**Background**

Industrial plants feed large motors and transformers at 10 kV. They need an indoor, fixed-type, metal-enclosed switchgear cabinet for one feeder, which their own electricians can switch, isolate and work on. The network has three wires, and its neutral is not solidly earthed. We expect to build 400 a year.

**Goals**

- Switch the feeder many times a day from a 220 V AC control supply, also at 85 % of that voltage.
- Break up to 3 kA. Greater faults may be left to the upstream breaker, which the cabinet can trip.
- Give a visible break, and let nobody reach the feeder's parts before they are isolated and earthed.
- Keep the common bars live and out of reach meanwhile: no opening passes a 12.5 mm ball.
- Measure current, voltage and earth faults, and show whether the cable is live.
- Work the isolation by hand with at most 200 N.

**Constraints**

- 12 kV, 50 Hz; withstand 42 kV for a minute and 75 kV impulse, or 48 and 85 kV across the isolating gap.
- Feeder 400 A, common bars 630 A, no fans. Short circuit 20 kA, 50 kA peak; double earth fault 17.4 kA.
- Cabinets stand in rows: frame 1,100 mm wide and 1,200 mm deep. M8 bolts join the frames 27 mm from the front and rear faces, at 200, 800, 1,400 and 2,000 mm above the floor.
- Common bars end 50 mm wide, with 13.5 mm holes at 20 and 60 mm from the end.
- At most 2,650 mm high installed, and 700 kg.
- One armoured three-core cable, 76 mm across, rises from a trench to M12 lugs. Its termination needs 400 mm from clamp to lugs. The station's earth lug is M12.
- Condensation occurs. Gas from an internal arc must not leave toward the operator.

The maker is a switchgear builder with sheet-metal, welding, machining, coating and copper shops and a test bay. It buys castings, forgings, mouldings, extrusions, ceramics, windings, springs, plating and catalogue controls.

**Design reasoning**

**What the currents and voltages ask**

At 75 kV impulse I aim for 125 mm of air between bare bars, and from them to earth. The main bars stay below 2.5 A/mm², because only still air cools them. The common bars are 50 x 6 mm (630/300 = 2.1 A/mm²) and the feeder bars 35 x 5 mm (400/175 = 2.3 A/mm²).

A 50 kA peak pushes a common bar sideways with about 2.5 N/mm. In a row the longest span between insulators is 675 mm, so the moment is 2.5 x 675²/12 = 95 N m. At the bolt hole that gives 38 MPa.

**Contactor or breaker**

A vacuum breaker would clear 20 kA itself. At 50 kA peak, however, the current throws butt contacts apart with about 1,000 N a pole (10⁻⁷ x I² x a logarithm near 4). On 70 mm levers, three poles would ask 210 N m of the drive. The brief lets the upstream breaker clear such faults, so I took a vacuum contactor for 4 kA with 150 N a pole, or 31.5 N m. Above 4 kA the protection relay leaves it shut and trips the upstream breaker. The price is that the interrupters are renewed after a full short circuit. The choice doesn't stand, though: the contactor must carry the fault until the upstream breaker clears it, and the check below shows that it can't.

Two coils pull an armature on a square rocker shaft. It turns 5 degrees and moves the levers' ends about 6 mm: 4 mm is the contact gap, the rest overtravel and play. A spring opens it, so it also opens when the control supply fails.

**Two phase pitches in one width**

The current transformers and the disconnector stand at 210 mm pitch about x = 610, measured from the frame's left side. A contactor at that pitch would be 554 mm wide and begin at x = 333. The mullion's edge is at 380, so it could not come out forward. At 160 mm pitch it is 454 mm wide and begins at 383. Bars of 35 mm then still leave 125 mm between phases. Moulded walls stand between the poles, and the feeder bars are sleeved.

The common bars lie under the roof, the disconnector at the upper rear, the contactor behind the main door and the cable below. Low-voltage gear has its own steel compartment, 400 mm deep, at the upper front. The drive and the interlock fill the left column.

**One movement isolates and earths**

A separate earthing switch would need a second drive and a second set of locks. Instead, each pair of knife blades swings 50 degrees out of its live jaw and lands on an earthed tongue. About 188 mm of air then lies between jaw and blade.

Half a turn of the handle works a 45 mm crank and moves a rod 90 mm. The arm on the blade shaft is 63.6 mm long and so turns 90 degrees (2 x 63.6 x sin 45° = 90). The crank stands on a dead centre at both ends, so the blades cannot drive the handle.

This earths the contactor's upper side. The cable is discharged by closing the contactor onto the earthed blades. The cable side turns out to need an earthing switch of its own, so a second drive and its locks come after all; the blades still save a third.

**Keeping the live bars out of reach**

A floor shuts off the busbar room. A slot for each pole would put board between live phases. I use one opening for all three, edged on three sides with 5 mm GPO-3 laminate, and a shutter of the same board that follows the blades and closes it. The earthed blades lie in 11 mm notches.

**Locks that enforce the order**

A selector beside the handle has three positions: work, isolate and service. The handle turns only in the middle one, where the closing circuit is broken. The selector leaves a position only when a solenoid draws its lock, with the contactor right open and the cable dead. Its bolt frees the main door only in service. The cable door's hook must first draw a catch into a disc on the operating shaft, and the disc takes it only near the earthed end. If control power fails, a 4 mm pin, put through a hole that a plug covers, releases the selector. With the contactor welded it would let the blades open under load, so the hole needs a lock whose key only the opened upstream breaker frees. The buyer has to name that breaker's own key lock, and a barrel to match must be found for the 15 mm between the face and the bolt's slider.

**Cable, measurement and earth**

Current transformers sit in the outer phases, since the third current follows from them in a three-wire network; a porcelain bushing carries the middle phase. A ring transformer with a 120 mm window surrounds the cable and senses earth faults. A fused voltage transformer feeds the meters, and capacitive sensors show a live cable.

The earth bar, link and riser are copper, 40 x 4 mm: 17,400/160 = 109 A/mm² on the full section.

**Venting an arc**

The roof has a 700 x 440 mm vent under a 1 mm flap, screwed along its front edge and held at the sides by two M3 nylon screws. At 1.1 kPa the gas lifts with 339 N. About the fold line each screw takes 339 x 224/104/2 = 365 N, roughly what M3 nylon bears. The flap opens toward the rear. The main door, however, bears only about 2.2 kPa, and gas from the room behind it reaches the roof only through floor slots of 0.1 m² in all and, in service, the blades' opening. The peak pressure of a 20 kA arc there has to be worked out, and the door, its latches and the slots sized for it, before the arc test.

**Making 400 a year**

- **Frame:** 50 x 4 mm S235 angle, sawn, drilled, welded in a jig and powder coated.
- **Doors, covers and partitions:** laser-cut and folded, mostly 1.5 and 2 mm sheet, which needs no tools of their own. Corners are relieved for the folds.
- **Wire-tie posts:** 53 a cabinet, or 21,200 a year, which justifies a progressive die.
- **Copper:** straight runs are bent from drawn bar. Bars that step sideways are laser-cut from plate first.
- **Pole frames and contactor deck:** compression moulded in BMC round brass inserts, with draft.
- **Transformers and insulating links:** epoxy cast under vacuum.
- **Post insulators:** porcelain with cemented fittings.
- **Bought:** relay, meters, lamps, switches, solenoids, locks, hinges, fuses, sensors and a 100 W heater against condensation.

**Order of assembly**

Weld and coat the frame. Fit the earth bar, transformers, bushing and fuse holders. Build the disconnector aside and bolt it in, then add barriers, shutter, busbars and risers. Bolt in the finished contactor and connect its bars. Fit the interlock and drive rod, equip and hang the doors, and wire. Header, side covers and roof come last, then the test.

**Check against the brief**

- **Row and bar ends:** met. The frame is 1,100 x 1,200 mm, and the side covers come off between cabinets. The M8 frame bolts sit 27 mm from the front and rear faces, at 200, 800, 1,400 and 2,000 mm; the common bars end 50 mm wide, with 13.5 mm holes at 20 and 60 mm.
- **Height:** met, 2,387 mm of the 2,650 mm allowed, over the lifting eyes once the transport blocks are out.
- **Mass:** to be weighed. The estimate is 550 kg; the pieces added up come nearer 594 kg. That leaves 106 kg for the earthing switch and for what a breaker weighs beyond the contactor.
- **Cable:** met, 456 mm from clamp to lug bolt against 400 mm. Cable and station lugs take M12.
- **Visible break:** met. The blades and their gap of about 188 mm are seen through 8 x 120 mm slots in a guard behind the upper rear door.
- **Access:** partly missed. Before the main or the cable door opens, the interlock has earthed the feeder down to the contactor. The cable side is only proved dead, and is earthed by hand. An earthing switch for 50 kA peak must go there and hold both doors shut until it is closed. It may close only with the blades earthed, and must then keep them there; its room and drive have to be worked out. The model below has neither this earthing switch, nor the vacuum breaker, nor the lock on the release hole, and all three hold up its release.
- **Measurement and live indication:** fitted, with 400/5 A and 10 kV/100 V transformers, a 100/1 A ring and three live sensors; accuracy is to be tested. The buyer must give the network's smallest earth-fault current, to check that the ring and relay pick it up.
- **12.5 mm ball:** to be tested round the shut shutter and at every other way through the floor. With the upper rear door open, the guard's 24 mm wide cut-out for the door's lock would pass it, so a steel box, welded to the post behind the guard, closes in the lock's tongue. Its rim lies 1,196 mm from the frame's front and the guard 1,200 mm, which leaves 4 mm. A 26 mm cable grommet in the relay compartment's rear wall would pass the ball too, so the one there is of nylon, with an 11 mm bore.
- **Hand force:** to be tested, estimated at 135 N.
- **Closing at 85 % voltage:** to be tested on the breaker that replaces the contactor. The contactor's magnet is estimated at 83 N m as the contacts touch, against about 50 N m needed, which says nothing of the breaker's drive.
- **20 kA, 50 kA peak:** missed in the contactor, whose 150 N a pole hold only √(150/(4 x 10⁻⁷)) = 19,400 A of the 50,000 A peak. A vacuum breaker for 50 kA peak, which like the contactor opens when the control supply fails, must replace it; width, depth and switching life are to be worked out.
- **Withstand voltages, 400 and 630 A without fans, breaking 3 kA, frequent switching, 20 kA through the rest, the 17.4 kA earth fault, condensation and the arc's direction:** to be tested. The brief sets no duration for the 20 and 17.4 kA; the buyer has to name it, so that the copper's heating can be worked out first.

Weak spots, of which only the shared room is accepted: the cable side has no earthing switch, so work there needs portable earths. Contactor and cable share one room, so work on either takes the whole feeder out. The hinge stops of the cable door are light and need a slam test; if they yield, the door must get a stay of its own.

design.py (build123d, millimetres) builds the pieces and their assembly, and ends with product, the parts list, where each made piece names the folder of its shop programs. Its other words: bodies: what moves as one, the first standing still; joins: how the copies of a body hold; joints: a tree, each at 0 in the pose drawn; stops: copies that meet at the end of a range; loops: pins that close a linkage; followers: pushed along until they touch; springs: their two ends; order: each copy with the way it comes from, and how far; show: about six seconds of the product at work; yearly: how many are made in a year; spec: the ratings, loads, sizes and flows of such a product; drives: what moves each axis; harnesses: wires and cables with their ends, holds and runs, cut to length; fills: oil, gas, sand, potting or vacuum in a vessel, not drawn. Part 1 of 9:

FILE: design.py
"""Fixed 12 kV switchgear cabinet with a knife disconnector, a vacuum contactor and a mechanical interlock."""

from contextlib import contextmanager
from math import atan2, copysign, cos, degrees, hypot, pi, radians, remainder, sin, tan

from build123d import *


# ---------------------------------------------------------------- sizes
# x runs from the frame's left side, y from its front face, z from the floor.

# Frame
WIDTH, HEIGHT = 1100, 2320
DEPTH = 1200
BLOCK = (92, 100, 100)
BLOCK_AT = [(36, 36), (1032, 32), (76, 1195), (1090, 1195)]
FOOT = BLOCK[2]
TOP = FOOT + HEIGHT
ANGLE, ANGLE_T = 50, 4
HEAD_RAIL = 100
SPAN = WIDTH - 2 * ANGLE_T
MULLION_X, MULLION_W, MULLION_D = 360, 40, 20
TRANSOM_Z, WAIST_Z, SHELF_Z = 1655, 1335, 822
SHELF_RAIL_Z, COLUMN_RAIL_Z = SHELF_Z - ANGLE - ANGLE_T, (1095, 1345)
COLUMN_W = MULLION_X - MULLION_W / 2 - ANGLE
RAIL_Y, RAIL_H, RAIL_T = 1110, 40, 3  # face of the apparatus rails
FUSE_RAIL_SLOTS = (215, 384, 424, 875)
LOW_RAIL, LOW_RAIL_Y, LOW_RAIL_Z = (40, 25), 460, 150
ANCHOR_HOLE, ANCHORS = 14, [(-450, 28), (450, 28)]  # for M12
RELAY_DEPTH, CONTROL_DEPTH = 400, 115  # low-voltage compartments
LIFT_PAD, EYE_IN = 12, 22
CORNERS = [(0, 0, 1, 1), (WIDTH, 0, -1, 1), (0, DEPTH, 1, -1), (WIDTH, DEPTH, -1, -1)]
EARTH_BAR, EARTH_BAR_Y, SITE_EARTH_X, SITE_EARTH_HOLE = (40, 4), DEPTH - 28, 274, 15  # the station's earth lug M12 is clamped on the copper
EARTH_STUD_X, EARTH_RISER_X = (75, 1025), 160  # the studs also take the cable's screens and the link to the next cabinet
EARTH_BAR_TOP = FOOT + ANGLE_T + EARTH_BAR[1]
GROMMET_HOLE = 32
TIE_H, TIE_ARM, TIE_FOOT, TIE_PILOT = 30, 11, 14, (3, 9)
TIE_SIDE = [(TIE_ARM, 5), (3, 7), (3, TIE_H - 5), (TIE_ARM, TIE_H - 5), (TIE_ARM, TIE_H)]
TIED = TIE_H - 3  # a bundle's height on a tie post
RISER_X, RISER_Y = (32, WIDTH - 32), ANGLE_T + TIED  # the wires rise inside the front posts
RISER_TIES, RISER_OFF = [(260, 520, 700, 1000, 1200, 1340), (260, 520, 700, 1000, 1280, 1560, 1670)], 8
SHEET_TIE = (155, 1545)  # on the left wall, where a hand reaches behind the control box
GROMMET_AT = [(200, CONTROL_DEPTH - 2 - TIED), (RISER_X[0], 80), (RISER_X[1], RISER_Y)]  # in the relay compartment's floor
WALL_GROMMET, NYLON_GROMMET = (1049, 1965), 16  # in its rear wall, toward the live busbars: its bore of 11 passes no 12.5 ball
RELAY_TIES = [(170, 280), (170, 260)]  # on its floor, left and right
CONTROL_WAY_Y = 130  # where the control door's wires cross that floor
LOW_TIE_X, SHELF_TIE, TRAY_TIES = 1046, (1023, 173), (560, 820, 1030)
EDGE_TIES, VT_TIE = [(1089, 490), (1089, 295)], (824, 778)
RING_EARTH, VT_TRAY_EARTH, CT_TRAY_EARTHS, EARTH_FLANGE = (881, LOW_RAIL_Y + 10), (1020, 780), [(620, 416), (1035, 416), (880, 416)], (14, 1.5)
SILL_EARTH = (1000, FOOT + 41)  # inside the front sill, with a lead to the main door's stud
SUPPLY_EARTH, RELAY_EARTH, BASE_EARTH = (22, 76), (110, 110), (250, 890)  # the last on the contactor's right cheek
REAR_EARTH_X, REAR_EARTH_Z = 42, (260, 1470)  # on the rear left post, for the rear doors

# Skin
SHEET, LIGHT_SHEET, FLAP_T, PAN = 2, 1.5, 1, 25
LEFT_X, RIGHT_X, REAR_X = (25, 356), (362, 1075), (25, 1075)
UPPER_Z, CONTROL_Z, FACE_Z, COVER_Z, MAIN_Z = (1690, 2342), (1350, 1670), (1097, 1342), (128, 1092), (128, 1674)
REAR_Z = [(128, WAIST_Z - 4), (WAIST_Z + 4, TOP - 28)]  # rear doors
SIDE_Z = [(125, WAIST_Z - 1), (WAIST_Z + 1, TOP)]
SIDE_LIP, SIDE_SCREW_IN, SIDE_WALL = 16, 27, 45
SIDE_SCREW_Z = [[low + 35, (low + high) / 2, high - 35] for low, high in SIDE_Z]
ROW_BOLT_Z = [300 + 600 * k for k in range(4)]  # in a row the side covers come off, and M8 bolts join post to post
COVER_SCREW_X, COVER_SCREW_Z, COVER_LIP = (40, 348), (190, 610, 1030), 22
GUARD, GUARD_Z, GUARD_SCREW_IN, GUARD_SCREW_Z = (1040, 1040), 1865, 40, (1400, 1720, 2020, 2330)  # behind the upper rear door
GUARD_SIGHT, GUARD_SIGHTS = (120, 8), (-60, -40, 40, 60)  # beside each blade
HEADER_Z, HEADER_CREASE, HEADER_OUT = (2350, 2433), 17, (28, 42)
HEADER_SCREWS, HEADER_SCREW_Z = (-450, 0, 450), 2363
ROOF_SCREWS, ROOF_SCREW_IN = (-420, 0, 420), 28
VENT, VENT_Y, VENT_LAP, VENT_SCREWS = (700, 440), 780, 30, (-300, 0, 300)  # pressure relief
TEAR_SCREW_Y = -120  # from the vent's middle

# Doors
DOOR_OPEN, DOOR_SWING, LOCK_TURN = 110, 120, 90
HINGE_IN, HINGE_OUT, HINGE_H = 13, 20, 50
HINGE_BASE_SCREWS, HINGE_LEAF_SCREWS, LEAF_SCREW_Y = (-18, 18), (-13.5, 13.5), -12
UPPER_HINGES, CONTROL_HINGES, MAIN_HINGES = (1791, 2232), (1402, 1610), (330, 1472)
REAR_HINGES = [(330, 1130), (1540, 2190)]
DEVICE_HOLE = 22.5  # 22 mm hole, IEC 60947-5-1
MAIN_LOCK, UPPER_LOCK, CONTROL_LOCK = (412, 1000), (412, 2012), (289, 1488)
REAR_LOCKS = [(85, 730), (85, 1865)]
TONGUE_BOX, TONGUE_BOX_D = (-18, 65), 14  # its reach from the upper rear lock's axis, sideways and up
MAGNET_D, MAGNETS = 13, [(345.5, z) for z in UPPER_HINGES]  # catches of the narrow door
DOOR_STUD = (90, 90)  # earth stud, from the hinge edge and the lower edge
REAR_STUD = (55, 90)
SOLENOID_AT, SOLENOID, SOLENOID_SCREWS = (930, DEPTH - 30, 610), (70, 30, 30), [(20, -10), (55, 10)]  # locks the cable door
SOLENOID_BOLT, SOLENOID_STROKE, KEEPER_HOLE, KEEPER_GAP, LOCK_BRACKET_L = 10, 12, 12, 5, WIDTH - ANGLE - SOLENOID_AT[0]
LOCK_GRIP, TONGUE_SLOT, TONGUE_SLOT_W = PAN + ANGLE_T, 72, 5
STIFFENER_Z, STIFFENER_W = (672, 1250, 1648), 42
WINDOW_AT, WINDOW, SIGHT, PANE_T = (722, 1494), (220, 142), (198, 130), 3
SEAL_T, SEAL_PRESSED = 1, 0.8
WINDOW_SCREWS = [(x, y) for x in (-103, 103) for y in (-64, 64)]
POCKET_X, POCKET = 712, (258, 24, 244)
POCKET_Z = STIFFENER_Z[0] + STIFFENER_W / 2
HANDLE_D, HANDLE_L, HANDLE_LEAN, HANDLE_OFF, GRIP_L, REST_D = 16, 405, 37, 14.2, 135, 12

# Instruments: centre, bezel, cut-out, and the depth behind the door
PANEL_X, PANEL_PITCH, PANEL_ROWS = 717, 198, (2130, 1935)
INSTRUMENTS = {
    "Voltmeter": ((PANEL_X - PANEL_PITCH, PANEL_ROWS[0]), (120, 122), (112, 112), 55),
    "Protection relay": ((PANEL_X, PANEL_ROWS[0]), (102, 188), (92, 178), 130),
    "Power meter": ((PANEL_X + PANEL_PITCH, PANEL_ROWS[0]), (122, 122), (112, 112), 80),
    "Live indicator": ((PANEL_X, PANEL_ROWS[1]), (122, 86), (112, 76), 60),
    "Humidity controller": ((PANEL_X + PANEL_PITCH, PANEL_ROWS[1]), (98, 50), (92, 45), 90),
}
TRIP_LINK_AT, TRIP_LINK_POSTS = [(PANEL_X - 71, 1810), (PANEL_X + 71, 1810)], (-16, 16)
TRIP_LINK, TRIP_NECK, TRIP_BACK_T, TRIP_STUD_L = (50, 15), (10, 4), 6, 18  # necks and back plate keep the studs 5 from the door
LABEL, LABEL_T = (50, 19), 1
CONTROL_X, LAMP_Z, BUTTON_Z, MODE_AT, BUTTON_TRAVEL, MODE_TURN = (120, 240), 1610, 1539, (182, 1446), 4, 45
CONTROL_LABELS = [(x, z - 35) for x in CONTROL_X for z in (LAMP_Z, BUTTON_Z)] + [(MODE_AT[0], 1397)]
UPPER_LABELS = [(x, z - 50) for x, z in TRIP_LINK_AT]

# Relay compartment
DIN_L, DIN_H, DIN_Z, DUCT_Z, DIN_SCREWS = 800, 7.5, (2170, 1900), (2035, 1790), (-375, 0, 375)
DUCT, DUCT_PITCH = (60, 40), 25
TERMINAL_W, TERMINAL_H, STRIP_X = 6.2, 43, 576
STRIP = {"supply": 4, "heat": 4, "sense": 4, "select": 4, "block": 4, "cta": 4, "ctc": 4, "vt": 4, "lock": 4, "coil": 7}  # groups of terminals from the left
EARTHED = [("supply", 3), ("supply", 4), ("heat", 3), ("sense", 4), ("vt", 2)]  # on the rail
GROUP_X = {name: STRIP_X + TERMINAL_W * (4 * k + (ways - 4) / 2) for k, (name, ways) in enumerate(STRIP.items())}
BREAKERS, BREAKER_X, BREAKER_H, BREAKER_POLE = ["Miniature breaker"] * 3 + ["VT breaker"], (250, 300, 350, 400), 84, 18
RELAY_X, RELAY_H, END_STOP_W = (475, 525), 76, 9.5
LOOM_X, TRUNK_X, TRUNK_Z, CONTROL_TRUNK_Z = 965, PANEL_X + PANEL_PITCH / 2, 2010, 1490  # the wires on the doors
HEATER_Y, HEATER_STUDS, PROBE_Y, PROBE_STUDS = 330, (-85, 85), 160, (-30, 30)
INLET_AT, INLET, INLET_STUDS = (100, FOOT + 41), (36, 28, 34), (-28, 28)  # takes the station's control supply, inside the front sill

# Main circuit
CENTRE_X, PHASE_PITCH, POLE_PITCH = 610, 210, 160
PHASE_X = [CENTRE_X + k * PHASE_PITCH for k in (-1, 0, 1)]
POLE_X = [CENTRE_X + k * POLE_PITCH for k in (-1, 0, 1)]
SPREAD = PHASE_PITCH - POLE_PITCH
BAR, PALM_T, LINK, SLEEVE_T = (40, 5), 6, (25, 3), 0.8
AIR_GAP = 125  # from bare live metal to earth and to the next phase, at 12 kV
FEEDER = (POLE_PITCH - AIR_GAP, BAR[1])  # the bars to and from the contactor
INSULATOR_H = 130
INSERTS = {6: (9, 14), 8: (14, 20), 10: (18, 24)}  # thread: outside, length
INSERT_THREAD = {6: 10, 8: 15, 10: 18}
CEMENT = 2.5  # between porcelain and its fittings
BUSBAR, BUSBAR_L, BUSBAR_Y, BUSBAR_SEATS = (50, 6), 800, (560, 760, 960), (290, 715)
BUSBAR_END, BUSBAR_R = (20, 60), 5  # bar end 50: holes 13.5 for M12
BEAM_Z = TOP - ANGLE_T - ANGLE
BEARER = (80, 480, 12)
BUSBAR_Z = BEAM_Z - BEARER[2] - INSULATOR_H - BUSBAR[1]

# Disconnector
HINGE_Z, BLADE_SPAN, BLADE_Y, BLADE, TONGUE_W = 1670, 300, 900, (30, 5), 16
JAW_Z, SHAFT_Z = HINGE_Z + BLADE_SPAN, 1860
BASE_Y, BASE_W, BASE_H, BASE_BOLT_Y, BASE_BOLTS = 1070, 592, 56, 1090, (-12, 12)
PAD_Y = BASE_Y - INSULATOR_H
PAD_HOLES, CAP_SCREWS, CAP = (62, 92), (-23, 23), (62, 14)
TONGUE_H, TONGUE_R, JAW_TIP = 28, 10, 25
JAW_NOSE = [(5, 30), (1, 10)]  # rise and angle of the flank that gathers the blades, and of the one that spreads them
BLADE_GAP = TONGUE_W - 0.6  # the blades close to this when they leave the jaw
LINK_PIN_D, LINK_BUSH_D, CLIP_PLAY, CLIP_GROOVE = 8, 12, 0.6, (6, 0.75, 2.25)  # groove for DIN 6799 6: across, wide, from the end
SHAFT_Y, SHAFT_D, SHAFT_PLAY, END_PLAY, PLATE_T = 1075, 20, 0.08, 0.3, 4
CHEEK_FOOT, OUTER_CHEEK_X, HUB_X = 32, 160, 118
CHEEK_SIDES = [(CENTRE_X - BASE_W / 2, -1), (CENTRE_X + BASE_W / 2, 1), (OUTER_CHEEK_X, 1)]  # each cheek, and the side that its foot turns to
CRANK_R, CRANK_BACK, BLADE_PIN, JAW_BOLT = 88, 42, 165, 262
CRANK_TIP = (SHAFT_Y + CRANK_R * sin(radians(CRANK_BACK)), SHAFT_Z - CRANK_R * cos(radians(CRANK_BACK)))
PUSH_RUN = (BLADE_Y - CRANK_TIP[0], HINGE_Z + BLADE_PIN - CRANK_TIP[1])
BLADE_SPRING = (15, 2.5, 18, 20, 3)  # outside, wire, fitted and free length, active coils: 135 N, set by its lock nut
BUSH_SEAT, BUSH_FLANGE, BOSS_D, BOSS_L, PIN_D = 26, 5, 36, 16, 6
THROW, ARM_T, BALL_W, BALL_D, SPACER_L, ROD_END_L = 45, 8, 14, 19, 6, 43
ROD_Y, ROD_D, ROD_NECK, ROD_THREAD, SPACER_BORE = SHAFT_Y - THROW, 14, 30, 26, 10.2
ARM_OFF = BALL_W / 2 + SPACER_L
BLADE_SWING, EARTHING_Y, EARTHING_Z, EARTHING_RAIL_Y = 50, 568, 1862, 540  # the open blades land on earthed tongues
EARTHING_EAR, EARTHING_SET = (EARTH_RISER_X, 604), 6
UPRIGHT_Y, UPRIGHT_Z = (EARTHING_RAIL_Y, EARTHING_RAIL_Y + MULLION_W), (WAIST_Z - ANGLE / 2 + ANGLE_T, JAW_Z + MULLION_W / 2)
CAM_R, CAM_LIFT, CAM_REACH, CAM_W, CAM_RAMP = 24, 3, 42, 16, 30  # works the switch that reports "earthed"

# Floor of the busbar room: steel at front and rear, insulating boards round the blades' opening, and a shutter that closes it as they are earthed.
# In service no board lies between the phases, or within 40 of live metal
ROOM_Z, ROOM_X, ROOM_LIP = 1746, (ANGLE_T, WIDTH - ANGLE_T), 20
ROOM_FRONT, ROOM_REAR, APRON_Y = (RELAY_DEPTH + SHEET, 755), (RAIL_Y + 2, DEPTH - 8), 1060
ROOM_VENT, ROOM_VENTS = (180, 10), [(300 + 200 * k, 440 + 20 * row) for k in range(4) for row in range(14)]  # arc gas passes, a finger doesn't
RISER_WAY, ROD_WAY, ROD_WAY_AT = (EARTH_BAR[0] + 4, EARTH_BAR[1] + 5), 46, (HUB_X + 3, ROD_Y - 5)  # for the earth riser and the drive rod
ROD_COLLAR, ROD_COLLAR_GAP = 64, 6  # lies under the rod's way once the blades are earthed
BARRIER_T, BARRIER_LAP, BARRIER_OFF = 5, 22, 55
BARRIER_Y, OPENING_X = (ROOM_FRONT[1] - BARRIER_LAP, ROOM_REAR[0] + BARRIER_LAP), (PHASE_X[0] - BARRIER_OFF, PHASE_X[2] + BARRIER_OFF)
COMB_Y, COMB_NOTCH = (775, 830), 11  # a notch for each earthed blade
SHUTTER_Y, SHUTTER_LAP, SHUTTER_PLAY = (959, 1187), 14, 0.6  # as it stands open
SHUTTER_GUIDE, SHUTTER_GUIDE_IN, SHUTTER_GUIDE_SCREW = (25, 10), 2, 7  # its section, and its distances from the cheek and to its screws
SHUTTER_GUIDE_X = [CENTRE_X + side * (BASE_W / 2 - SHUTTER_GUIDE_IN) for side in (-1, 1)]
SHUTTER_YOKE, SHUTTER_YOKE_T, SHUTTER_EAR, SHUTTER_PRONG = (18, 44), 3, 63, 10  # its web lies so far behind the cranks' pins
SHUTTER_SCREWS = [(CENTRE_X + x, CRANK_TIP[0] + sum(SHUTTER_YOKE) / 2) for x in (-190, 0, 190)]
PIN_HEAD, SHUTTER_PIN_HEAD = (13, 2.5), 10
BARRIER_ROWS = (BARRIER_Y[0] + BARRIER_LAP / 2, BARRIER_Y[1] - BARRIER_LAP / 2)
BARRIER_SCREWS = [(x, y) for x in (70, WIDTH - 70) for y in BARRIER_ROWS] + [(CENTRE_X + side * 170, BARRIER_ROWS[0]) for side in (-1, 1)]
SHUTTER_GUIDE_SCREWS = [(x + side * SHUTTER_GUIDE_SCREW, y) for x, side in zip(SHUTTER_GUIDE_X, (1, -1)) for y in BARRIER_ROWS]
# Walls toward the next cabinet of a row, up to that floor; the busbar room runs through
SIDE_SHEET_Z = [(FOOT + ANGLE, SHELF_RAIL_Z), (SHELF_RAIL_Z + ANGLE, WAIST_Z - ANGLE / 2), (WAIST_Z + ANGLE / 2, ROOM_Z)]

# Interlock
HUB, SELECTOR = (HUB_X, 1250), (220, 1160)
SELECTOR_OFF = (SELECTOR[0] - HUB[0], SELECTOR[1] - HUB[1])
TO_HUB = degrees(atan2(-SELECTOR_OFF[1], -SELECTOR_OFF[0]))
HUB_TURN, SELECTOR_TURN = 180, 45
TICKS, TICK_R, TICK_W = (90 - SELECTOR_TURN, 90, 90 + SELECTOR_TURN), (25, 33), 1
HUB_DISC_R, SECTOR_R, SERVICE_R, SECTOR_HEEL, DISC_T = 66, 79, 86, 22, 5
SECTOR_EAR, SELECTOR_SWITCH_TURN = 18, -5
HUB_PIN_R, SELECTOR_PIN_R, SECTOR_DETENT_R, PEG_D, DOWEL_D = 40, 24, 50, 12, 8
PIN_SEAT = DOWEL_D - 0.02
CAGE_PLAY, CRANK_PLAY = 0.5, 2  # the cage locates the operating shaft; its rear bush floats on the welded frame
CAGE = 2 * BUSH_FLANGE + DISC_T + BOSS_L + CAGE_PLAY
PILLAR_D, PILLAR_THREAD, SLEEVE_D = 12, 13, 14
CAGE_PILLARS = [(-54, -90), (100, 48), (190, 10)]  # from the hub
FACE_T, FACE_SCREWS = 1.5, [(x, y) for x in (-54, 54) for y in (-137, 55)] + [(0, -113)]
CARRIER_SCREWS = [(x, y) for x in (-23, 177) for y in (-140, 80)]
GUIDE_SCREWS = [(52, -32), (88, 40)]  # from the selector
GUIDE_SHOULDER = PLATE_T + 0.5  # leaves a bolt slider of the thickest stock plate free
BOLT_UP, BOLT_ROOT, BOLT_TIP, RELEASE_X, RELEASE_SLOT = 10, 104, 152, 74, 5
BOLT_TRAVEL = SELECTOR_PIN_R * sin(radians(SELECTOR_TURN))
DETENT_BALL, DETENT_BORE, DETENT_HOLE = 8, 8.2, 5
DETENT_RISE = (DETENT_BALL**2 - DETENT_HOLE**2) ** 0.5 / 2
DETENT_Y = BUSH_FLANGE + DISC_T + DETENT_RISE
DETENT_EYE = 5.5  # the ball sits in the spring's last coil
DETENT_SPRING = (DETENT_EYE + 2, 1, CAGE - DETENT_Y - (DETENT_BALL**2 - DETENT_EYE**2) ** 0.5 / 2, 19.5, 6)  # 25 N
SWITCH, SWITCH_SCREWS, PLUNGER_OUT = (30, 44, 16), [(15, -16), (15, 16)], 9
PLUNGER_TRAVEL, PLUNGER_TRIP, PLUNGER_PRESSED, SWITCH_SET = 4, 2, 3.2, 4
SWITCH_OFF = PLUNGER_OUT + 0.5  # from a cam's heel
CATCH_AT, CATCH_PRONG, CATCH_TRAVEL, CATCH_TAIL = (362, 1164), 10, 12, (6, 58)
TONGUE_OUT = 2 * PLATE_T + 0.1  # the back of the bolt's tongue, in front of the frame
CATCH_SHOULDER, CATCH_BRIDGE_Y, CATCH_SCREWS, PRONG_HOLE = 11, 45, (-45, 45), 11
CATCH_SPRING = (10, 1, CATCH_BRIDGE_Y - CATCH_SHOULDER - CATCH_TRAVEL + TONGUE_OUT, 44, 12)  # 11 N with the prong right out
SELECTOR_LOCK, SELECTOR_LOCK_Y = (RELEASE_X + 5, BOLT_UP), 1  # the solenoid that pins the bolt slider stands behind the red plug
FORK_R, FORK_GAP, FORK_DEEP = 66, (-6, 26), 9  # on the operating shaft; the gap's two flanks, in degrees from the cable door's catch when earthed
REAR_CATCH_R, REAR_CATCH_TRAVEL, REAR_TOOTH, REAR_GUIDE_Y = 72, 13, 15, DEPTH - 14
REAR_CATCH_SPRING = (16, 1.2, 70, 110, 16)  # 16 N with the door shut, 11 N with it open
CATCH_FLANGE, CATCH_HUB, CATCH_BORE = (40, 5), (20, 15), 13  # of the collar on the rear catch
HOOK_PLAY, HOOK_GRIP, HOOK_W, HOOK_FOOT = 2, 10.5, 16, 90  # of the hook on the cable door
INSTRUCTION_PLATE, PLATE_HOLE, PLATE_HOLE_IN = (114, 102), 3, 4
KNOB_Y, KNOB_PIN, KNOB_BORE, KNOB_WING, SOCKET_D = -PAN - 1.5, 10, 20.5, 18, HANDLE_D + 0.5
POINTER, POINTER_TIP, SOCKET = (44, 136, 20), 6, (27, 76, 48)
SOCKET_Z, SOCKET_DEPTH, SOCKET_LEAN = 35, 65, 5
SPINDLE_D, SPINDLE_PIN = 12, 4
SHAFT_NOSE = KNOB_Y - 2 * KNOB_PIN
CRANK_NUT_WAY = 24  # through the fork and the bearing bracket to the crank's nut
REAR_BUSH_Y = ROD_Y - ARM_OFF - ARM_T - BOSS_L - CRANK_PLAY - BUSH_FLANGE

# Contactor
CONTACTOR_W, CONTACTOR_Y, CHEEK_D = 454, (150, 320), 24
CONTACTOR_D, CONTACTOR_MID = CONTACTOR_Y[1] - CONTACTOR_Y[0], sum(CONTACTOR_Y) / 2
BAY_W = CONTACTOR_W - 2 * CHEEK_D
FEET_X, FEET_Y, DECK_BOLTS = (-219, 219), (-65, 65), (-45, 70)
SHELF_BOLT, SOCKET_WAY = 30, 22  # in the shelf beams
FLOOR_Z, DECK_Z, DECK_T = 850, (1004, 1038), 10
POLE_Y, POLE_W, POLE_WALL, POLE_BACK, POLE_TOP = 215, 114, 12, 95, 1322
POLE_FOOT, FOOT_POCKET, POLE_WEB = (10, 27), (8, 18), (50, 60)
POLE_SCREW_X, FOOT_POCKETS = 54, [(-58.5, 7), (-16.5, 50), (39, 49), (84, 14)]  # middle and length of each pocket
POLE_SCREWS = [(x, y) for x in (-POLE_SCREW_X, POLE_SCREW_X) for y in (-48, 70)]
DRAFT, LONG_DRAFT = 1, 0.6  # of the mouldings
HEAD_Z, HEAD_PAD, HEAD_SCREWS, POST_D, POST_THREAD = 1288, 4, [(0, -28), (0, 28)], 30, 25
TOP_TERMINAL_Z = HEAD_Z + POLE_WALL + HEAD_PAD
LOW_TERMINAL_Z, WEB_SCREWS, BRAID_BOLT, TAIL_BOLT = 1163, (18, 37), 88, 120
ENVELOPE_Z, LID_T, CONTACT_Z, CONTACT_T, GAP = (1172, 1276), 3, 1231, 5, 4
CONTACT_D, SPIGOT, NECK_D, SHIELD_T, LID_D, ENVELOPE_BORE = 25, (8, 2), 22, 1, 55, 45
BELLOWS_SHIELD = (32, 11, 14.1)  # inside, depth, hole
VAPOUR_SHIELD, SHIELD_COLLAR = (42, 39, 38), (44, 2)  # outside, bore and length; outside and length
LEDGE_Z, LEDGE_BORE = (1226, 1232), VAPOUR_SHIELD[0] + 0.1  # in the envelope, under that collar
SHIELD_R, BELLOWS = 2, (28, 19, 34)  # outside, inside, fitted length
STEM_D, STEM_FLATS, STEM_SEAT, STEM_THREAD, STEM_FOOT = 14, (12, 49), 12, 25, 1140
STEM_CLAMP, CLAMP_NOSE, CLAMP_SLIT, CLAMP_SCREW_X, CLAMP_TAIL = (32, 10), 11, (1.5, 10), 10.5, 27  # behind its front
BRAID, BRAID_LOOP = (30, 4), (6, 1124)  # its legs' distance from the palms, and its lowest point
DRIVE_INSULATOR_Z, PULL_ROD_Z, PULL_ROD_THREAD = (1036, 1120), (924, 1049), 24
SKIRT = (30, 23, 36)  # of the drive insulator, in the deck: outside, bore, length
CONTACT_SPRING, SPRING_CAP_T = (22, 3, 40, 50, 8), 3  # 150 N as the contacts touch
CONTACT_SPRING_Z = DRIVE_INSULATOR_Z[0] - SPRING_CAP_T - CONTACT_SPRING[2]
ROCKER_Y, ROCKER_Z, ROCKER_SQ, ROCKER_TURN, JOURNAL_D, JOURNAL_L = 285, 960, 20, 5, 16, 9
LEVER_L, LEVER_T, LEVER_BOLTS, PUSHER_FOOT = ROCKER_Y - POLE_Y, 5, (-15, 15), 18
ROCKER_SEAT, ROCKER_PLAY, ROCKER_THREAD, FINGER_FLATS, BASE_T = 30, 0.8, 21, 12, 3
ARMATURE_T, ARMATURE_BOLTS = 12, (-45, 45)
SHIM_T = 0.5  # brass between armature and poles, so that the magnet lets go
YOKE_Y, YOKE = 158, (156, 91, 15)
YOKE_SCREWS = [(x, YOKE_Y + YOKE[2] / 2 - CONTACTOR_MID) for x in (-30, 30)]
MAGNET_BED = (100, CONTACTOR_D - 4 * BASE_T, 10)  # under the floor
COIL_X, COIL_Z, COIL_D, COIL_L, GAP_BOLT_Z = (-53, 53), 910, 86, 58, 900
CORE_D, SHOE_D, SHOE_T = 40, 44, 8
CORE_L = ROCKER_Y - ROCKER_SQ / 2 - ARMATURE_T - SHIM_T - YOKE_Y - YOKE[2]
# The contacts touch at 4.6 of the finger's 7 mm, and the auxiliary switch is set in its slots to trip at 5.8.
# The position switch is pressed only while the contacts stand more than 3 apart
AUX_DROP, POSITION_REACH, FINGER_W = 80, 100, 20
CAPACITOR_AT, BOARD_AT, COIL_BLOCK_AT = (-133, -35), (160, 30), (168, -49)  # from the floor's middle
RESISTOR, RESISTOR_AT = (64, 30, 15), (-145, 60)  # behind the capacitor
BOARD, BOARD_LIFT, BOARD_SCREWS = (64, 92, 1.6), 6, [(x, y) for x in (-6, 26) for y in (-40, 40)]
BOARD_TERMINALS = {"J5": -32, "J1": -16, "J2": 0, "J3": 16, "J4": 32}  # along its left edge: direct-current break, supply, auxiliary switch, capacitor, coils
BOARD_MOUTH, BRIDGE, BRIDGE_AT = (-29.5, 9), (15.2, 15.2, 6.3), (9, 15)  # on the board
COIL_BLOCK, COIL_BLOCK_Z = (44, 36, 31), FLOOR_Z + 18
SMALL_GROMMET, CHEEK_GROMMET, AUX_WIRE, FLOOR_GROMMET = 12, 32, (205, 837), (88, -30)  # ways for the wires


def rocked(off, reach):
    """How far a face that is `off` from the open rocker's axis has swung, `reach` along that face."""
    return off / cos(radians(ROCKER_TURN)) + reach * tan(radians(ROCKER_TURN))


PUSHER_Z = ROCKER_Z - rocked(ROCKER_SQ / 2, LEVER_L - PUSHER_FOOT / 2)
TRAVEL_NUT_Z = ROCKER_Z - rocked(ROCKER_SQ / 2 + LEVER_T, LEVER_L + 6.5)
GAP_NUT_Y = ROCKER_Y + rocked(-ROCKER_SQ / 2, ROCKER_Z - GAP_BOLT_Z + 6.5)
GUIDE_Y, GUIDE_FLANGE = YOKE_Y + YOKE[2] + 8.4, 2  # on the gap bolt's nut and washer
OPENING_L = ROCKER_Y + rocked(-ROCKER_SQ / 2 - ARMATURE_T, ROCKER_Z - GAP_BOLT_Z - 9) - GUIDE_Y - GUIDE_FLANGE
OPENING_SPRING = (18, 3, OPENING_L, 106, 21)  # 260 N, 15.6 N m; air and bellows press the three interrupters shut with 11.7 N m
AUX_Y = ROCKER_Y - FINGER_W / 2 - PLUNGER_OUT + PLUNGER_PRESSED
POSITION_AT = (ROCKER_Y - POSITION_REACH, ROCKER_Z - rocked(FINGER_W / 2, POSITION_REACH + 0.6) - PLUNGER_OUT + PLUNGER_PRESSED)

# Transformers, fuses and sensors
CT_Y, CT_TRAY, CT_HOLE, CT_BODY = 520, 240, 100, (140, 170, 78)
TRAY_TIE_Y = CT_Y + CT_TRAY / 2 - 10
CT_FEET = [(x, y) for x in (-52, 52) for y in (-62, 62)]
CT_NECK, CT_BOLT, CT_CORE, CT_WRAP = 198, 226, (76, 110, 22), 5
CT_CORE_Z = (12, 46)  # protection core, metering core
CT_TAPS, LEAD_D, LEAD_L = [(-40, z + CT_CORE[2] / 2 + dz) for z in CT_CORE_Z for dz in (-8, 8)], 2, 14
BUSHING_L, BUSHING_COLLAR, BUSHING_CAP_T, BUSHING_FLANGE = 180, 96, 3, (134, 154, 15)
BUSHING_BORE, BUSHING_NECK, BUSHING_CUP = 44, 56, 22
BUSHING_BED = 8  # of cement in each cap: fired porcelain strays 3 %, which is 5.4 at each end
VT_AT, VT_TRAY, VT_BODY, VT_H, VT_HORNS = (700, 850), 180, (220, 160, 206), 285, (-75, 75)
VT_FEET = [(x, y) for x in (-85, 85) for y in (-55, 55)]
VT_WINDOW, VT_LEG, VT_COIL_Z, VT_TAPS = (110, 62), (32, 45), 126, (-34.5, 34.5)  # the leg carries 1.2 T, and leaves the resin 2 at its corners
VT_LAYERS = {"VT former": (60, 64, 92), "VT secondary": (64, 74, 92), "VT screen": (74, 75, 92), "VT barrier": (75, 85, 92), "VT primary": (85, 132, 76)}  # bore, outside, length
VT_BAND, VT_EARTH, VT_SCREEN_WRAP = (16, 0.5), (-45, 70), 354
VT_TAB, VT_TAB_L, VT_TAB_LAP = (214, 226), 12, 8  # on the screen, for its earth lead, in degrees from the seam
TURNS = {"CT winding": 80, "Ring winding": 100, "VT secondary": 270, "VT primary": 27000, "Closing coil": 2600}  # 400/5 A, 100/1 A, 10 kV/100 V
RING_X, RING_Z, RING_PLATE, RING_PLATE_Y, RING_OUT = 620, 256, (192, 166), 472, 101
RING_BODY, RING_DROP = (120, 186, 46), 17  # the window takes the cable's breakout and its screens' earth lead; under the middle of its foot
RING_FLANGE, RING_SPARE_HOLE = (32, 14), (-80, 150)  # the bracket's flanges at foot and top
RING_SCREWS, RING_BOLTS, RING_BOLT_Y = [(x, y) for x in (-40, 40) for y in (-30, 30)], (-60, 60), 455
RING_CORE, RING_WRAP, RING_TAP_X, RING_TAPS = (138, 166, 28), 4, 112, [(-10, 0), (10, 0)]
RING_TAP_TURN = -30  # its terminals lie behind the bracket's edge
RING_Y = RING_PLATE_Y + RAIL_T + RING_OUT
CABLE_D, CLAMP_BAR, CLAMP_STUDS, CLAMP_W = 76, (25, 3), (-58, 58), 152  # clamp for an armoured cable 3 x 185, under the ring
CLAMP_SQUEEZE, SADDLE_R, CLAMP_TOP = 8, 30, 140  # leaves 456 up to the lugs for the termination
FUSE_Z, FUSE_L, FUSE_CAP, FUSE_SEAT, FUSE_BOLT, FUSE_OUT = 1296, 230, (45, 33), 102, 52, 35  # HV fuse caps 45 x 33
CLIP_SET = 14  # set outward so far in their slots, the clips take the standard HV fuse 192, 258 over all
CLIP_PLATE_T, CLIP_T, CLIP_GRIP, FUSE_BEAD = 4, 0.8, 0.8, 5
TIP_Y = RAIL_Y - INSULATOR_H
SENSOR_Z, SENSOR_TAP = 465, 34

# Standard parts. Thread: across flats, head, nut, washer's bore, outside and thickness
HEX = {4: (7, 2.8, 3.2, 4.3, 9, 0.8), 5: (8, 3.5, 4.7, 5.3, 10, 1), 6: (10, 4, 5.2, 6.4, 12, 1.6), 8: (13, 5.3, 6.8, 8.4, 16, 1.6),
       10: (16, 6.4, 8.4, 10.5, 20, 2), 12: (18, 7.5, 10.8, 13, 24, 2.5)}
CONICAL = {8: (18, 2), 10: (23, 2.5), 12: (29, 3)}  # DIN 6796, as tightened
LARGE_WASHER, SET_COLLAR, LOCK_NUT_H = (24, 8.4, 2), (32, SHAFT_D, 14), {8: 9.2, 10: 11.4}  # ISO 7093 M8, DIN 705 A20, ISO 7040
CLINCH_HOLE, CLINCH_SHANK, CLINCH_BODY = {3: 4.2, 5: 6.4}, 0.9, {3: (6.3, 1.5), 5: (8.7, 2)}  # self-clinching nuts
STUD_FLANGE, OVER_STUD = 0.8, 8.5  # a weld stud's flange, and the hole that clears it on M6
PAN_HEAD = {3: (5.6, 2.4), 4: (8, 3.1), 5: (9.5, 3.7), 6: (12, 4.6)}
CAP_HEAD = {5: (8.5, 4), 6: (10, 5), 8: (13, 6)}  # across, and its key
CLEAR = {3: 3.4, 4: 4.5, 5: 5.5, 6: 6.6, 8: 9, 10: 11, 12: 13.5}
TAP_DRILL = {3: 2.5, 4: 3.3, 5: 4.2, 6: 5, 8: 6.8, 10: 8.5, 12: 10.2}
PITCH = {3: 0.5, 4: 0.7, 5: 0.8, 6: 1, 8: 1.25, 10: 1.5, 12: 1.75, 22: 1}

# ---------------------------------------------------------------- features
ADD, CUT = Mode.ADD, Mode.SUBTRACT
ORIGIN = [(0, 0)]
SKETCH_PLANES = {"x": (Plane.YZ, Vector(1, 0, 0)), "y": (Plane.XZ, Vector(0, 1, 0)), "z": (Plane.XY, Vector(0, 0, 1))}


def both(size):
    return (-size / 2, size / 2)


def extent(span):
    return span[1] - span[0]


def polar(radius, angle, about=(0, 0)):
    return (about[0] + radius * cos(radians(angle)), about[1] + radius * sin(radians(angle)))


def shifted(spots, by):
    return [(u + by[0], v + by[1]) for u, v in spots]


def mirrored(half):
    """A centre line that is symmetric about u = 0, from its half."""
    return [*half, *[(-u, v) for u, v in reversed(half)]]


def outline(*corners):
    """A sketch through (u, v) corners; a third number rounds that corner."""
    with BuildSketch() as sketch:
        Polygon(*[corner[:2] for corner in corners], align=None)
        for radius in sorted({corner[2] for corner in corners if corner[2:] and corner[2]}):
            spots = [Vector(corner[:2]) for corner in corners if corner[2:] == (radius,)]
            fillet([v for v in sketch.vertices() if any((Vector(v) - spot).length < 1e-4 for spot in spots)], radius)
    return sketch.sketch


def oblong(us, vs, radius=0):
    return outline((us[0], vs[0], radius), (us[1], vs[0], radius), (us[1], vs[1], radius), (us[0], vs[1], radius))


def slots(length, width, spots, angle=0):
    with BuildSketch() as sketch:
        with Locations(*spots):
            SlotOverall(length, width, rotation=angle)
    return sketch.sketch


def strip(path, t, radius=None):
    """The edge view of sheet or bar bent along a centre line; the inside radius is one thickness, or as given for all bends or each."""
    radii = [0, *radius, 0] if isinstance(radius, list) else [radius or t] * len(path)
    points = [Vector(p) for p in path]
    ways = [(b - a).normalized() for a, b in zip(points, points[1:])]
    sides = {1: [], -1: []}
    for point, inside, before, after in zip(points, radii, ways[:1] + ways, ways + ways[-1:]):
        mitre = Vector(-before.Y - after.Y, before.X + after.X) / (1 + before.dot(after))
        turn = before.cross(after).Z
        for side, corners in sides.items():
            corner = point + mitre * side * t / 2
            corners.append((corner.X, corner.Y, 0 if abs(turn) < 1e-6 else inside if turn * side > 0 else inside + t))
    return outline(*sides[-1], *reversed(sides[1]))


def prism(sketch, axis, span, mode=ADD):
    """Extrudes a sketch along an axis; its (u, v) are (y, z), (x, z) or (x, y)."""
    plane, way = SKETCH_PLANES[axis]
    extrude((Pos(way * min(span)) * plane.location * sketch).faces(), abs(extent(span)), dir=way, mode=mode)


def block(xs, ys, zs, mode=ADD):
    with Locations((min(xs), min(ys), min(zs))):
        Box(abs(extent(xs)), abs(extent(ys)), abs(extent(zs)), align=Align.MIN, mode=mode)


def rounds(d, axis, span, spots=ORIGIN, mode=ADD):
    middle = sum(span) / 2
    with Locations(*[{"x": (middle, u, v), "y": (u, middle, v), "z": (u, v, middle)}[axis] for u, v in spots]):
        Cylinder(d / 2, abs(extent(span)), rotation={"x": (0, 90, 0), "y": (90, 0, 0), "z": (0, 0, 0)}[axis], mode=mode)


def holes(d, axis, span, spots=ORIGIN):
    rounds(d, axis, span, spots, CUT)


def blind_threads(d, axis, face, depth, spots=ORIGIN):
    """Tapped from a face, toward + or - as the depth's sign says; the tap drill goes two pitches further."""
    (plane, way), bottom, r = SKETCH_PLANES[axis], face + depth + copysign(2 * PITCH[d], depth), TAP_DRILL[d] / 2
    holes(d, axis, (face, face + depth), spots)
    holes(2 * r, axis, (face, bottom), spots)
    with Locations(*[Plane(way * bottom + plane.from_local_coords(spot), z_dir=way * depth) for spot in spots]):
        Cone(r, 0, 0.6 * r, align=(Align.CENTER, Align.CENTER, Align.MIN), mode=CUT)


def drafted(sketch, axis, span, mode=ADD, draft=DRAFT):
    """As prism(), narrowing from the span's first end to its second."""
    plane, way = SKETCH_PLANES[axis]
    for face in (Pos(way * span[0]) * plane.location * sketch).faces():
        extrude(face if face.normal_at().dot(way) * extent(span) > 0 else -face, abs(extent(span)), taper=draft, mode=mode)


def bosses(d, axis, span, spots, mode=ADD):
    """Round, with draft toward the span's second end."""
    plane, way = SKETCH_PLANES[axis]
    high = abs(extent(span))
    with Locations(*[Plane(way * span[0] + plane.from_local_coords(spot), z_dir=way * extent(span)) for spot in spots]):
        Cone(d / 2, d / 2 - high * tan(radians(DRAFT)), high, align=(Align.CENTER, Align.CENTER, Align.MIN), mode=mode)


def turned(*profile, mode=ADD):
    """Revolves (radius, z) corners about z."""
    revolve((Plane.XZ.location * outline(*profile)).faces(), Axis.Z, mode=mode)


def sheds(root, tip, span, count, taper=0, edge=1.5):
    """Corners of a row of rounded sheds, for turned(); the radii shrink by `taper` along the row."""
    pitch, corners = extent(span) / count, []
    for k in range(count):
        z, less = span[0] + k * pitch, taper * k / max(count - 1, 1)
        corners += [(radius - less, z + part * pitch, edge) for radius, part in ((root, 0.18), (tip, 0.34), (tip, 0.66), (root, 0.82))]
    return corners


def pan(xs, zs, deep, t=SHEET, ends=None):
    """Sheet with its face on y = 0 and four flanges toward +y, with relieved, closed corners."""
    (x0, x1), (z0, z1), ends, relief, h = xs, zs, ends or deep, 2 * t + 0.5, t / 2
    prism(strip([(x0 + h, ends), (x0 + h, h), (x1 - h, h), (x1 - h, ends)], t), "z", (z0 + relief, z1 - relief))
    prism(strip([(deep, z0 + h), (h, z0 + h), (h, z1 - h), (deep, z1 - h)], t), "x", (x0 + relief, x1 - relief))
    for x, z in ((x0, z0), (x1 - t, z1 - t)):
        block((x, x + t), (relief, ends), (z0 + t + 0.2, z1 - t - 0.2))
        block(xs, (relief, deep), (z, z + t))


def angle_section(u, v):
    """Steel angle with its heel at the origin and legs to u and v."""
    tu, tv = (ANGLE_T if leg > 0 else -ANGLE_T for leg in (u, v))
    return outline((0, 0), (u, 0), (u, tv), (tu, tv), (tu, v), (0, v))


def channel_section(width, deep, t=RAIL_T):
    w = width / 2
    return outline((-w, 0), (w, 0), (w, deep), (w - t, deep), (w - t, t), (t - w, t), (t - w, deep), (-w, deep))


def hexagon(flats, span, mode=ADD):
    prism(outline(*[polar(flats / 2 / cos(radians(30)), 60 * k) for k in range(6)]), "z", span, mode)


def tube(outside, bore, length):
    with BuildPart() as part:
        rounds(outside, "z", (0, length))
        if bore:
            holes(bore, "z", (0, length))
    return part.part


def coil_spring(outside, wire, length, *_):
    return tube(outside, outside - 2 * wire, length)


def plate(size, t, radius=1):
    with BuildPart() as part:
        prism(oblong(both(size[0]), both(size[1]), radius), "z", (0, t))
    return part.part


# ---------------------------------------------------------------- frame
def post(corner, hinges=(), screws=()):
    """Corner angle, heel on the z axis, drilled for the next cabinet, tapped for the side covers, and at the rear for the busbar guard."""
    sx, sy = corner[2:]
    with BuildPart() as part:
        prism(angle_section(sx * ANGLE, sy * ANGLE), "z", (0, HEIGHT))
        holes(6, "x", (0, sx * ANGLE_T), [(sy * SIDE_SCREW_IN, z - FOOT) for row in SIDE_SCREW_Z for z in row])
        holes(CLEAR[8], "x", (0, sx * ANGLE_T), [(sy * SIDE_SCREW_IN, z - FOOT) for z in ROW_BOLT_Z])
        if hinges:
            holes(CLEAR[5], "y", (0, sy * ANGLE_T), [(sx * HINGE_IN, z + dz - FOOT) for z in hinges for dz in HINGE_BASE_SCREWS])
        if screws:
            holes(CLEAR[5], "y", (0, sy * ANGLE_T), [(COVER_SCREW_X[0], z - FOOT) for z in screws])
        if sy < 0:
            holes(5, "y", (0, -ANGLE_T), [(sx * GUARD_SCREW_IN, z - FOOT) for z in GUARD_SCREW_Z])
    return part.part


def make_front_left_post():
    return post(CORNERS[0], UPPER_HINGES + CONTROL_HINGES, COVER_SCREW_Z)


def make_front_right_post():
    return post(CORNERS[1], UPPER_HINGES + MAIN_HINGES)


def make_rear_left_post():
    return post(CORNERS[2], REAR_HINGES[0] + REAR_HINGES[1])


def make_rear_right_post():
    return post(CORNERS[3])


def rail(length, d=0, spots=()):
    """Angle along x, heel on the axis, with holes in its level leg."""
    with BuildPart() as part:
        prism(angle_section(ANGLE, ANGLE), "x", both(length))
        if spots:
            holes(d, "z", (0, ANGLE_T), spots)
    return part.part


def make_cross_rail():
    return rail(WIDTH - 2 * ANGLE)


def make_lock_bracket():
    return rail(LOCK_BRACKET_L, CLEAR[4], [(LOCK_BRACKET_L / 2 - x, DEPTH - SOLENOID_AT[1] - y) for x, y in SOLENOID_SCREWS])


def make_side_rail():
    return rail(DEPTH - 2 * ANGLE)


def make_foot_rail():
    return rail(DEPTH - 2 * ANGLE, ANCHOR_HOLE, ANCHORS)


def make_eave_rail():
    return rail(DEPTH - 2 * ANGLE, 6, [(x, ROOF_SCREW_IN) for x in ROOF_SCREWS])


def make_rear_top_rail():
    return rail(WIDTH - 2 * ANGLE, 6, [(x, ROOF_SCREW_IN) for x in ROOF_SCREWS])


def make_head_rail():
    with BuildPart() as part:
        prism(angle_section(ANGLE, HEAD_RAIL), "x", both(WIDTH - 2 * ANGLE))
        holes(6, "z", (0, ANGLE_T), [(x, ROOF_SCREW_IN) for x in ROOF_SCREWS])
        holes(CLEAR[5], "y", (0, ANGLE_T), [(x, TOP - HEADER_SCREW_Z) for x in HEADER_SCREWS])
    return part.part


def make_shelf_beam():
    """A socket reaches the yoke's bolts through it, so that the coils are changed in the cabinet."""
    with BuildPart() as part:
        add(rail(SPAN, CLEAR[8], [(WIDTH / 2 - CENTRE_X - x, SHELF_BOLT) for x in FEET_X]))
        holes(SOCKET_WAY, "z", (0, ANGLE_T), [(WIDTH / 2 - CENTRE_X - x, SHELF_BOLT + y - FEET_Y[0]) for x, y in YOKE_SCREWS])
    return part.part


def make_busbar_beam():
    return rail(SPAN, CLEAR[10], [(x - WIDTH / 2, ANGLE / 2) for x in BUSBAR_SEATS])


def make_insulator_bearer():
    """Ties the three busbar beams over a row of insulators, so that a short circuit can't twist them."""
    wide, long, t = BEARER
    with BuildPart() as part:
        block(both(wide), both(long), (-t, 0))
        holes(CLEAR[10], "z", (-t, 0), [(0, y - BUSBAR_Y[1]) for y in BUSBAR_Y])
    return part.part


def make_earthing_rail():
    return rail(SPAN - 2 * MULLION_D, CLEAR[10], [(WIDTH / 2 - x, EARTHING_Y - EARTHING_RAIL_Y) for x in PHASE_X])


def side_channel(length):
    with BuildPart() as part:
        prism(channel_section(MULLION_W, MULLION_D), "z", (0, length))
    return part.part


def make_side_upright():
    """Carries the earthing rail, and ends well under the busbars' way to the next cabinet."""
    return side_channel(extent(UPRIGHT_Z))


def make_side_stay():
    """Ties an upright's head to the relay compartment's wall."""
    return side_channel(UPRIGHT_Y[0] - RELAY_DEPTH - SHEET)


def make_wiring_rail():
    """Leads the cable of the disconnector's limit switch past the live parts."""
    return side_channel(RAIL_Y - UPRIGHT_Y[1])

# Where a lock's tongue swings into a mullion: from above in its right flange (1), from below in its left (-1)
SLOT_Y, SLOT_LEAD = LOCK_GRIP - PAN + 2, 20
LOWER_SLOTS = {1: MAIN_LOCK[1] + SLOT_LEAD - FOOT - ANGLE, -1: CONTROL_LOCK[1] - SLOT_LEAD - FOOT - ANGLE}
UPPER_SLOT = UPPER_LOCK[1] + SLOT_LEAD - TRANSOM_Z - ANGLE


def tongue_slot(side, z):
    prism(slots(TONGUE_SLOT, TONGUE_SLOT_W, [(SLOT_Y, z)], 90), "x", (0, side * MULLION_W), CUT)


def make_lower_mullion():
    with BuildPart() as part:
        prism(channel_section(MULLION_W, MULLION_D), "z", (0, TRANSOM_Z - FOOT - ANGLE))
        holes(CLEAR[5], "y", (0, RAIL_T), [(COVER_SCREW_X[1] - MULLION_X, z - FOOT - ANGLE) for z in COVER_SCREW_Z])
        for side, z in LOWER_SLOTS.items():
            tongue_slot(side, z)
        holes(PRONG_HOLE, "y", (0, RAIL_T), shifted([CATCH_AT], (-MULLION_X, -FOOT - ANGLE)))
    return part.part


def make_upper_mullion():
    with BuildPart() as part:
        prism(channel_section(MULLION_W, MULLION_D), "z", (0, TOP - HEAD_RAIL - TRANSOM_Z - ANGLE))
        holes(4, "y", (0, RAIL_T), shifted(MAGNETS, (-MULLION_X, -TRANSOM_Z - ANGLE)))
        tongue_slot(1, UPPER_SLOT)
    return part.part


def make_column_rail():
    with BuildPart() as part:
        block(both(COLUMN_W), both(ANGLE), (0, ANGLE_T))
        holes(6, "z", (0, ANGLE_T), shifted(CARRIER_SCREWS[::2], (HUB[0] - ANGLE - COLUMN_W / 2, HUB[1] - COLUMN_RAIL_Z[0])))
    return part.part


def make_low_rail():
    with BuildPart() as part:
        prism(channel_section(*LOW_RAIL), "x", both(SPAN))
        holes(CLEAR[8], "z", (0, RAIL_T), [(WIDTH / 2 - RING_X - x, RING_BOLT_Y - LOW_RAIL_Y) for x in RING_BOLTS])
    return part.part


def apparatus_rail(bolts, spare=()):
    """Folded channel whose end tabs lap on the rear posts."""
    with BuildPart() as part:
        pan(both(SPAN), both(RAIL_H), 22, RAIL_T, ends=65)
        holes(CLEAR[10], "y", (0, RAIL_T), [(x - WIDTH / 2, 0) for x in bolts])
        if spare:
            prism(slots(30, 11, [(x - WIDTH / 2, 0) for x in spare]), "y", (0, RAIL_T), CUT)
    return part.part


def make_switch_rail():
    return apparatus_rail([CENTRE_X + x for x in both(BASE_W + 2 * CHEEK_FOOT)] + [OUTER_CHEEK_X + CHEEK_FOOT])


def make_fuse_rail():
    return apparatus_rail(PHASE_X[1:], FUSE_RAIL_SLOTS)


def make_sensor_rail():
    return apparatus_rail(PHASE_X, [975])


def tray(width):
    """A folded channel across the cabinet, its top on z = 0."""
    y, z = (width - RAIL_T) / 2, -RAIL_T / 2
    prism(strip([(-y, -ANGLE), (-y, z), (y, z), (y, -ANGLE)], RAIL_T), "x", both(SPAN))


def make_ct_tray():
    seats = [(x - WIDTH / 2, 0) for x in PHASE_X]
    with BuildPart() as part:
        tray(CT_TRAY)
        holes(CT_HOLE, "z", (-RAIL_T, 0), seats)
        block((seats[0][0], seats[2][0]), both(4), (-RAIL_T, 0), CUT)  # slit: no closed steel ring round one phase
        holes(CLEAR[10], "z", (-RAIL_T, 0), [spot for seat in seats for spot in shifted(CT_FEET, seat)])
        holes(CLEAR[8], "y", (CT_TRAY / 2 - RAIL_T, CT_TRAY / 2), [(EARTH_RISER_X - WIDTH / 2, -ANGLE / 2)])  # steadies the earth riser
    return part.part


def make_vt_tray():
    with BuildPart() as part:
        tray(VT_TRAY)
        holes(CLEAR[10], "z", (-RAIL_T, 0), shifted(VT_FEET, (VT_AT[0] - WIDTH / 2, 0)))
    return part.part


def make_relay_partition():
    """Floor and rear wall of the relay compartment."""
    high, wall = TOP - TRANSOM_Z - ANGLE, (RELAY_DEPTH, RELAY_DEPTH + SHEET)
    with BuildPart() as part:
        prism(strip([(ANGLE_T, 1), (RELAY_DEPTH + 1, 1), (RELAY_DEPTH + 1, high)], SHEET), "x", both(SPAN))
        for side in (-1, 1):
            block((side * (WIDTH / 2 - ANGLE - 1), side * WIDTH / 2), wall, (high - ANGLE_T, high), CUT)
        block([MULLION_X - WIDTH / 2 + x for x in both(MULLION_W + 2)], (0, MULLION_D + 1), (0, SHEET), CUT)
        holes(CLINCH_HOLE[5], "y", wall, [(x, z - TRANSOM_Z - ANGLE) for x in DIN_SCREWS for z in DIN_Z + DUCT_Z])
        holes(GROMMET_HOLE, "z", (0, SHEET), shifted(GROMMET_AT, (-WIDTH / 2, 0)))
        holes(NYLON_GROMMET, "y", wall, shifted([WALL_GROMMET], (-WIDTH / 2, -TRANSOM_Z - ANGLE)))
    return part.part


def make_relay_side_plate():
    with BuildPart() as part:
        high, deep = TOP - TRANSOM_Z - ANGLE - ANGLE_T - SHEET, RELAY_DEPTH - ANGLE + 15
        prism(outline((-deep, 0), (0, 0, 3), (0, high), (-deep, high)), "x", both(SHEET))
    return part.part


def side_sheet(level):
    """Fills a bay between two posts, flush with the inside of their legs."""
    with BuildPart() as part:
        block(both(DEPTH - 2 * ANGLE), (-LIGHT_SHEET, 0), (0, extent(SIDE_SHEET_Z[level])))
    return part.part


def make_lower_side_sheet():
    return side_sheet(0)


def make_middle_side_sheet():
    return side_sheet(1)


def make_upper_side_sheet():
    return side_sheet(2)


FLOOR_NUTS = [[spot for spot in BARRIER_SCREWS + SHUTTER_GUIDE_SCREWS if spot[1] == y] for y in BARRIER_ROWS]


def make_busbar_floor():
    """Its front lip lies on the relay compartment's wall; the side uprights and the earth riser pass it. Top on z = 0."""
    (front, rear), h, through = ROOM_FRONT, SHEET / 2, (-SHEET, 0)
    with BuildPart() as part:
        prism(strip([(front + h, ROOM_LIP), (front + h, -h), (rear - h, -h), (rear - h, -ROOM_LIP)], SHEET), "x", ROOM_X)
        for xs in ((0, ANGLE_T + MULLION_D), (WIDTH - ANGLE_T - MULLION_D, WIDTH)):
            block(xs, (UPRIGHT_Y[0] - 4, UPRIGHT_Y[1] + 1), through, CUT)
        prism(Pos(EARTH_RISER_X, EARTH_LAP_Y + EARTH_BAR[1] / 2) * oblong(both(RISER_WAY[0]), both(RISER_WAY[1]), 1), "z", through, CUT)
        prism(slots(*ROOM_VENT, ROOM_VENTS), "z", through, CUT)
        holes(CLINCH_HOLE[5], "z", through, FLOOR_NUTS[0])
    return part.part
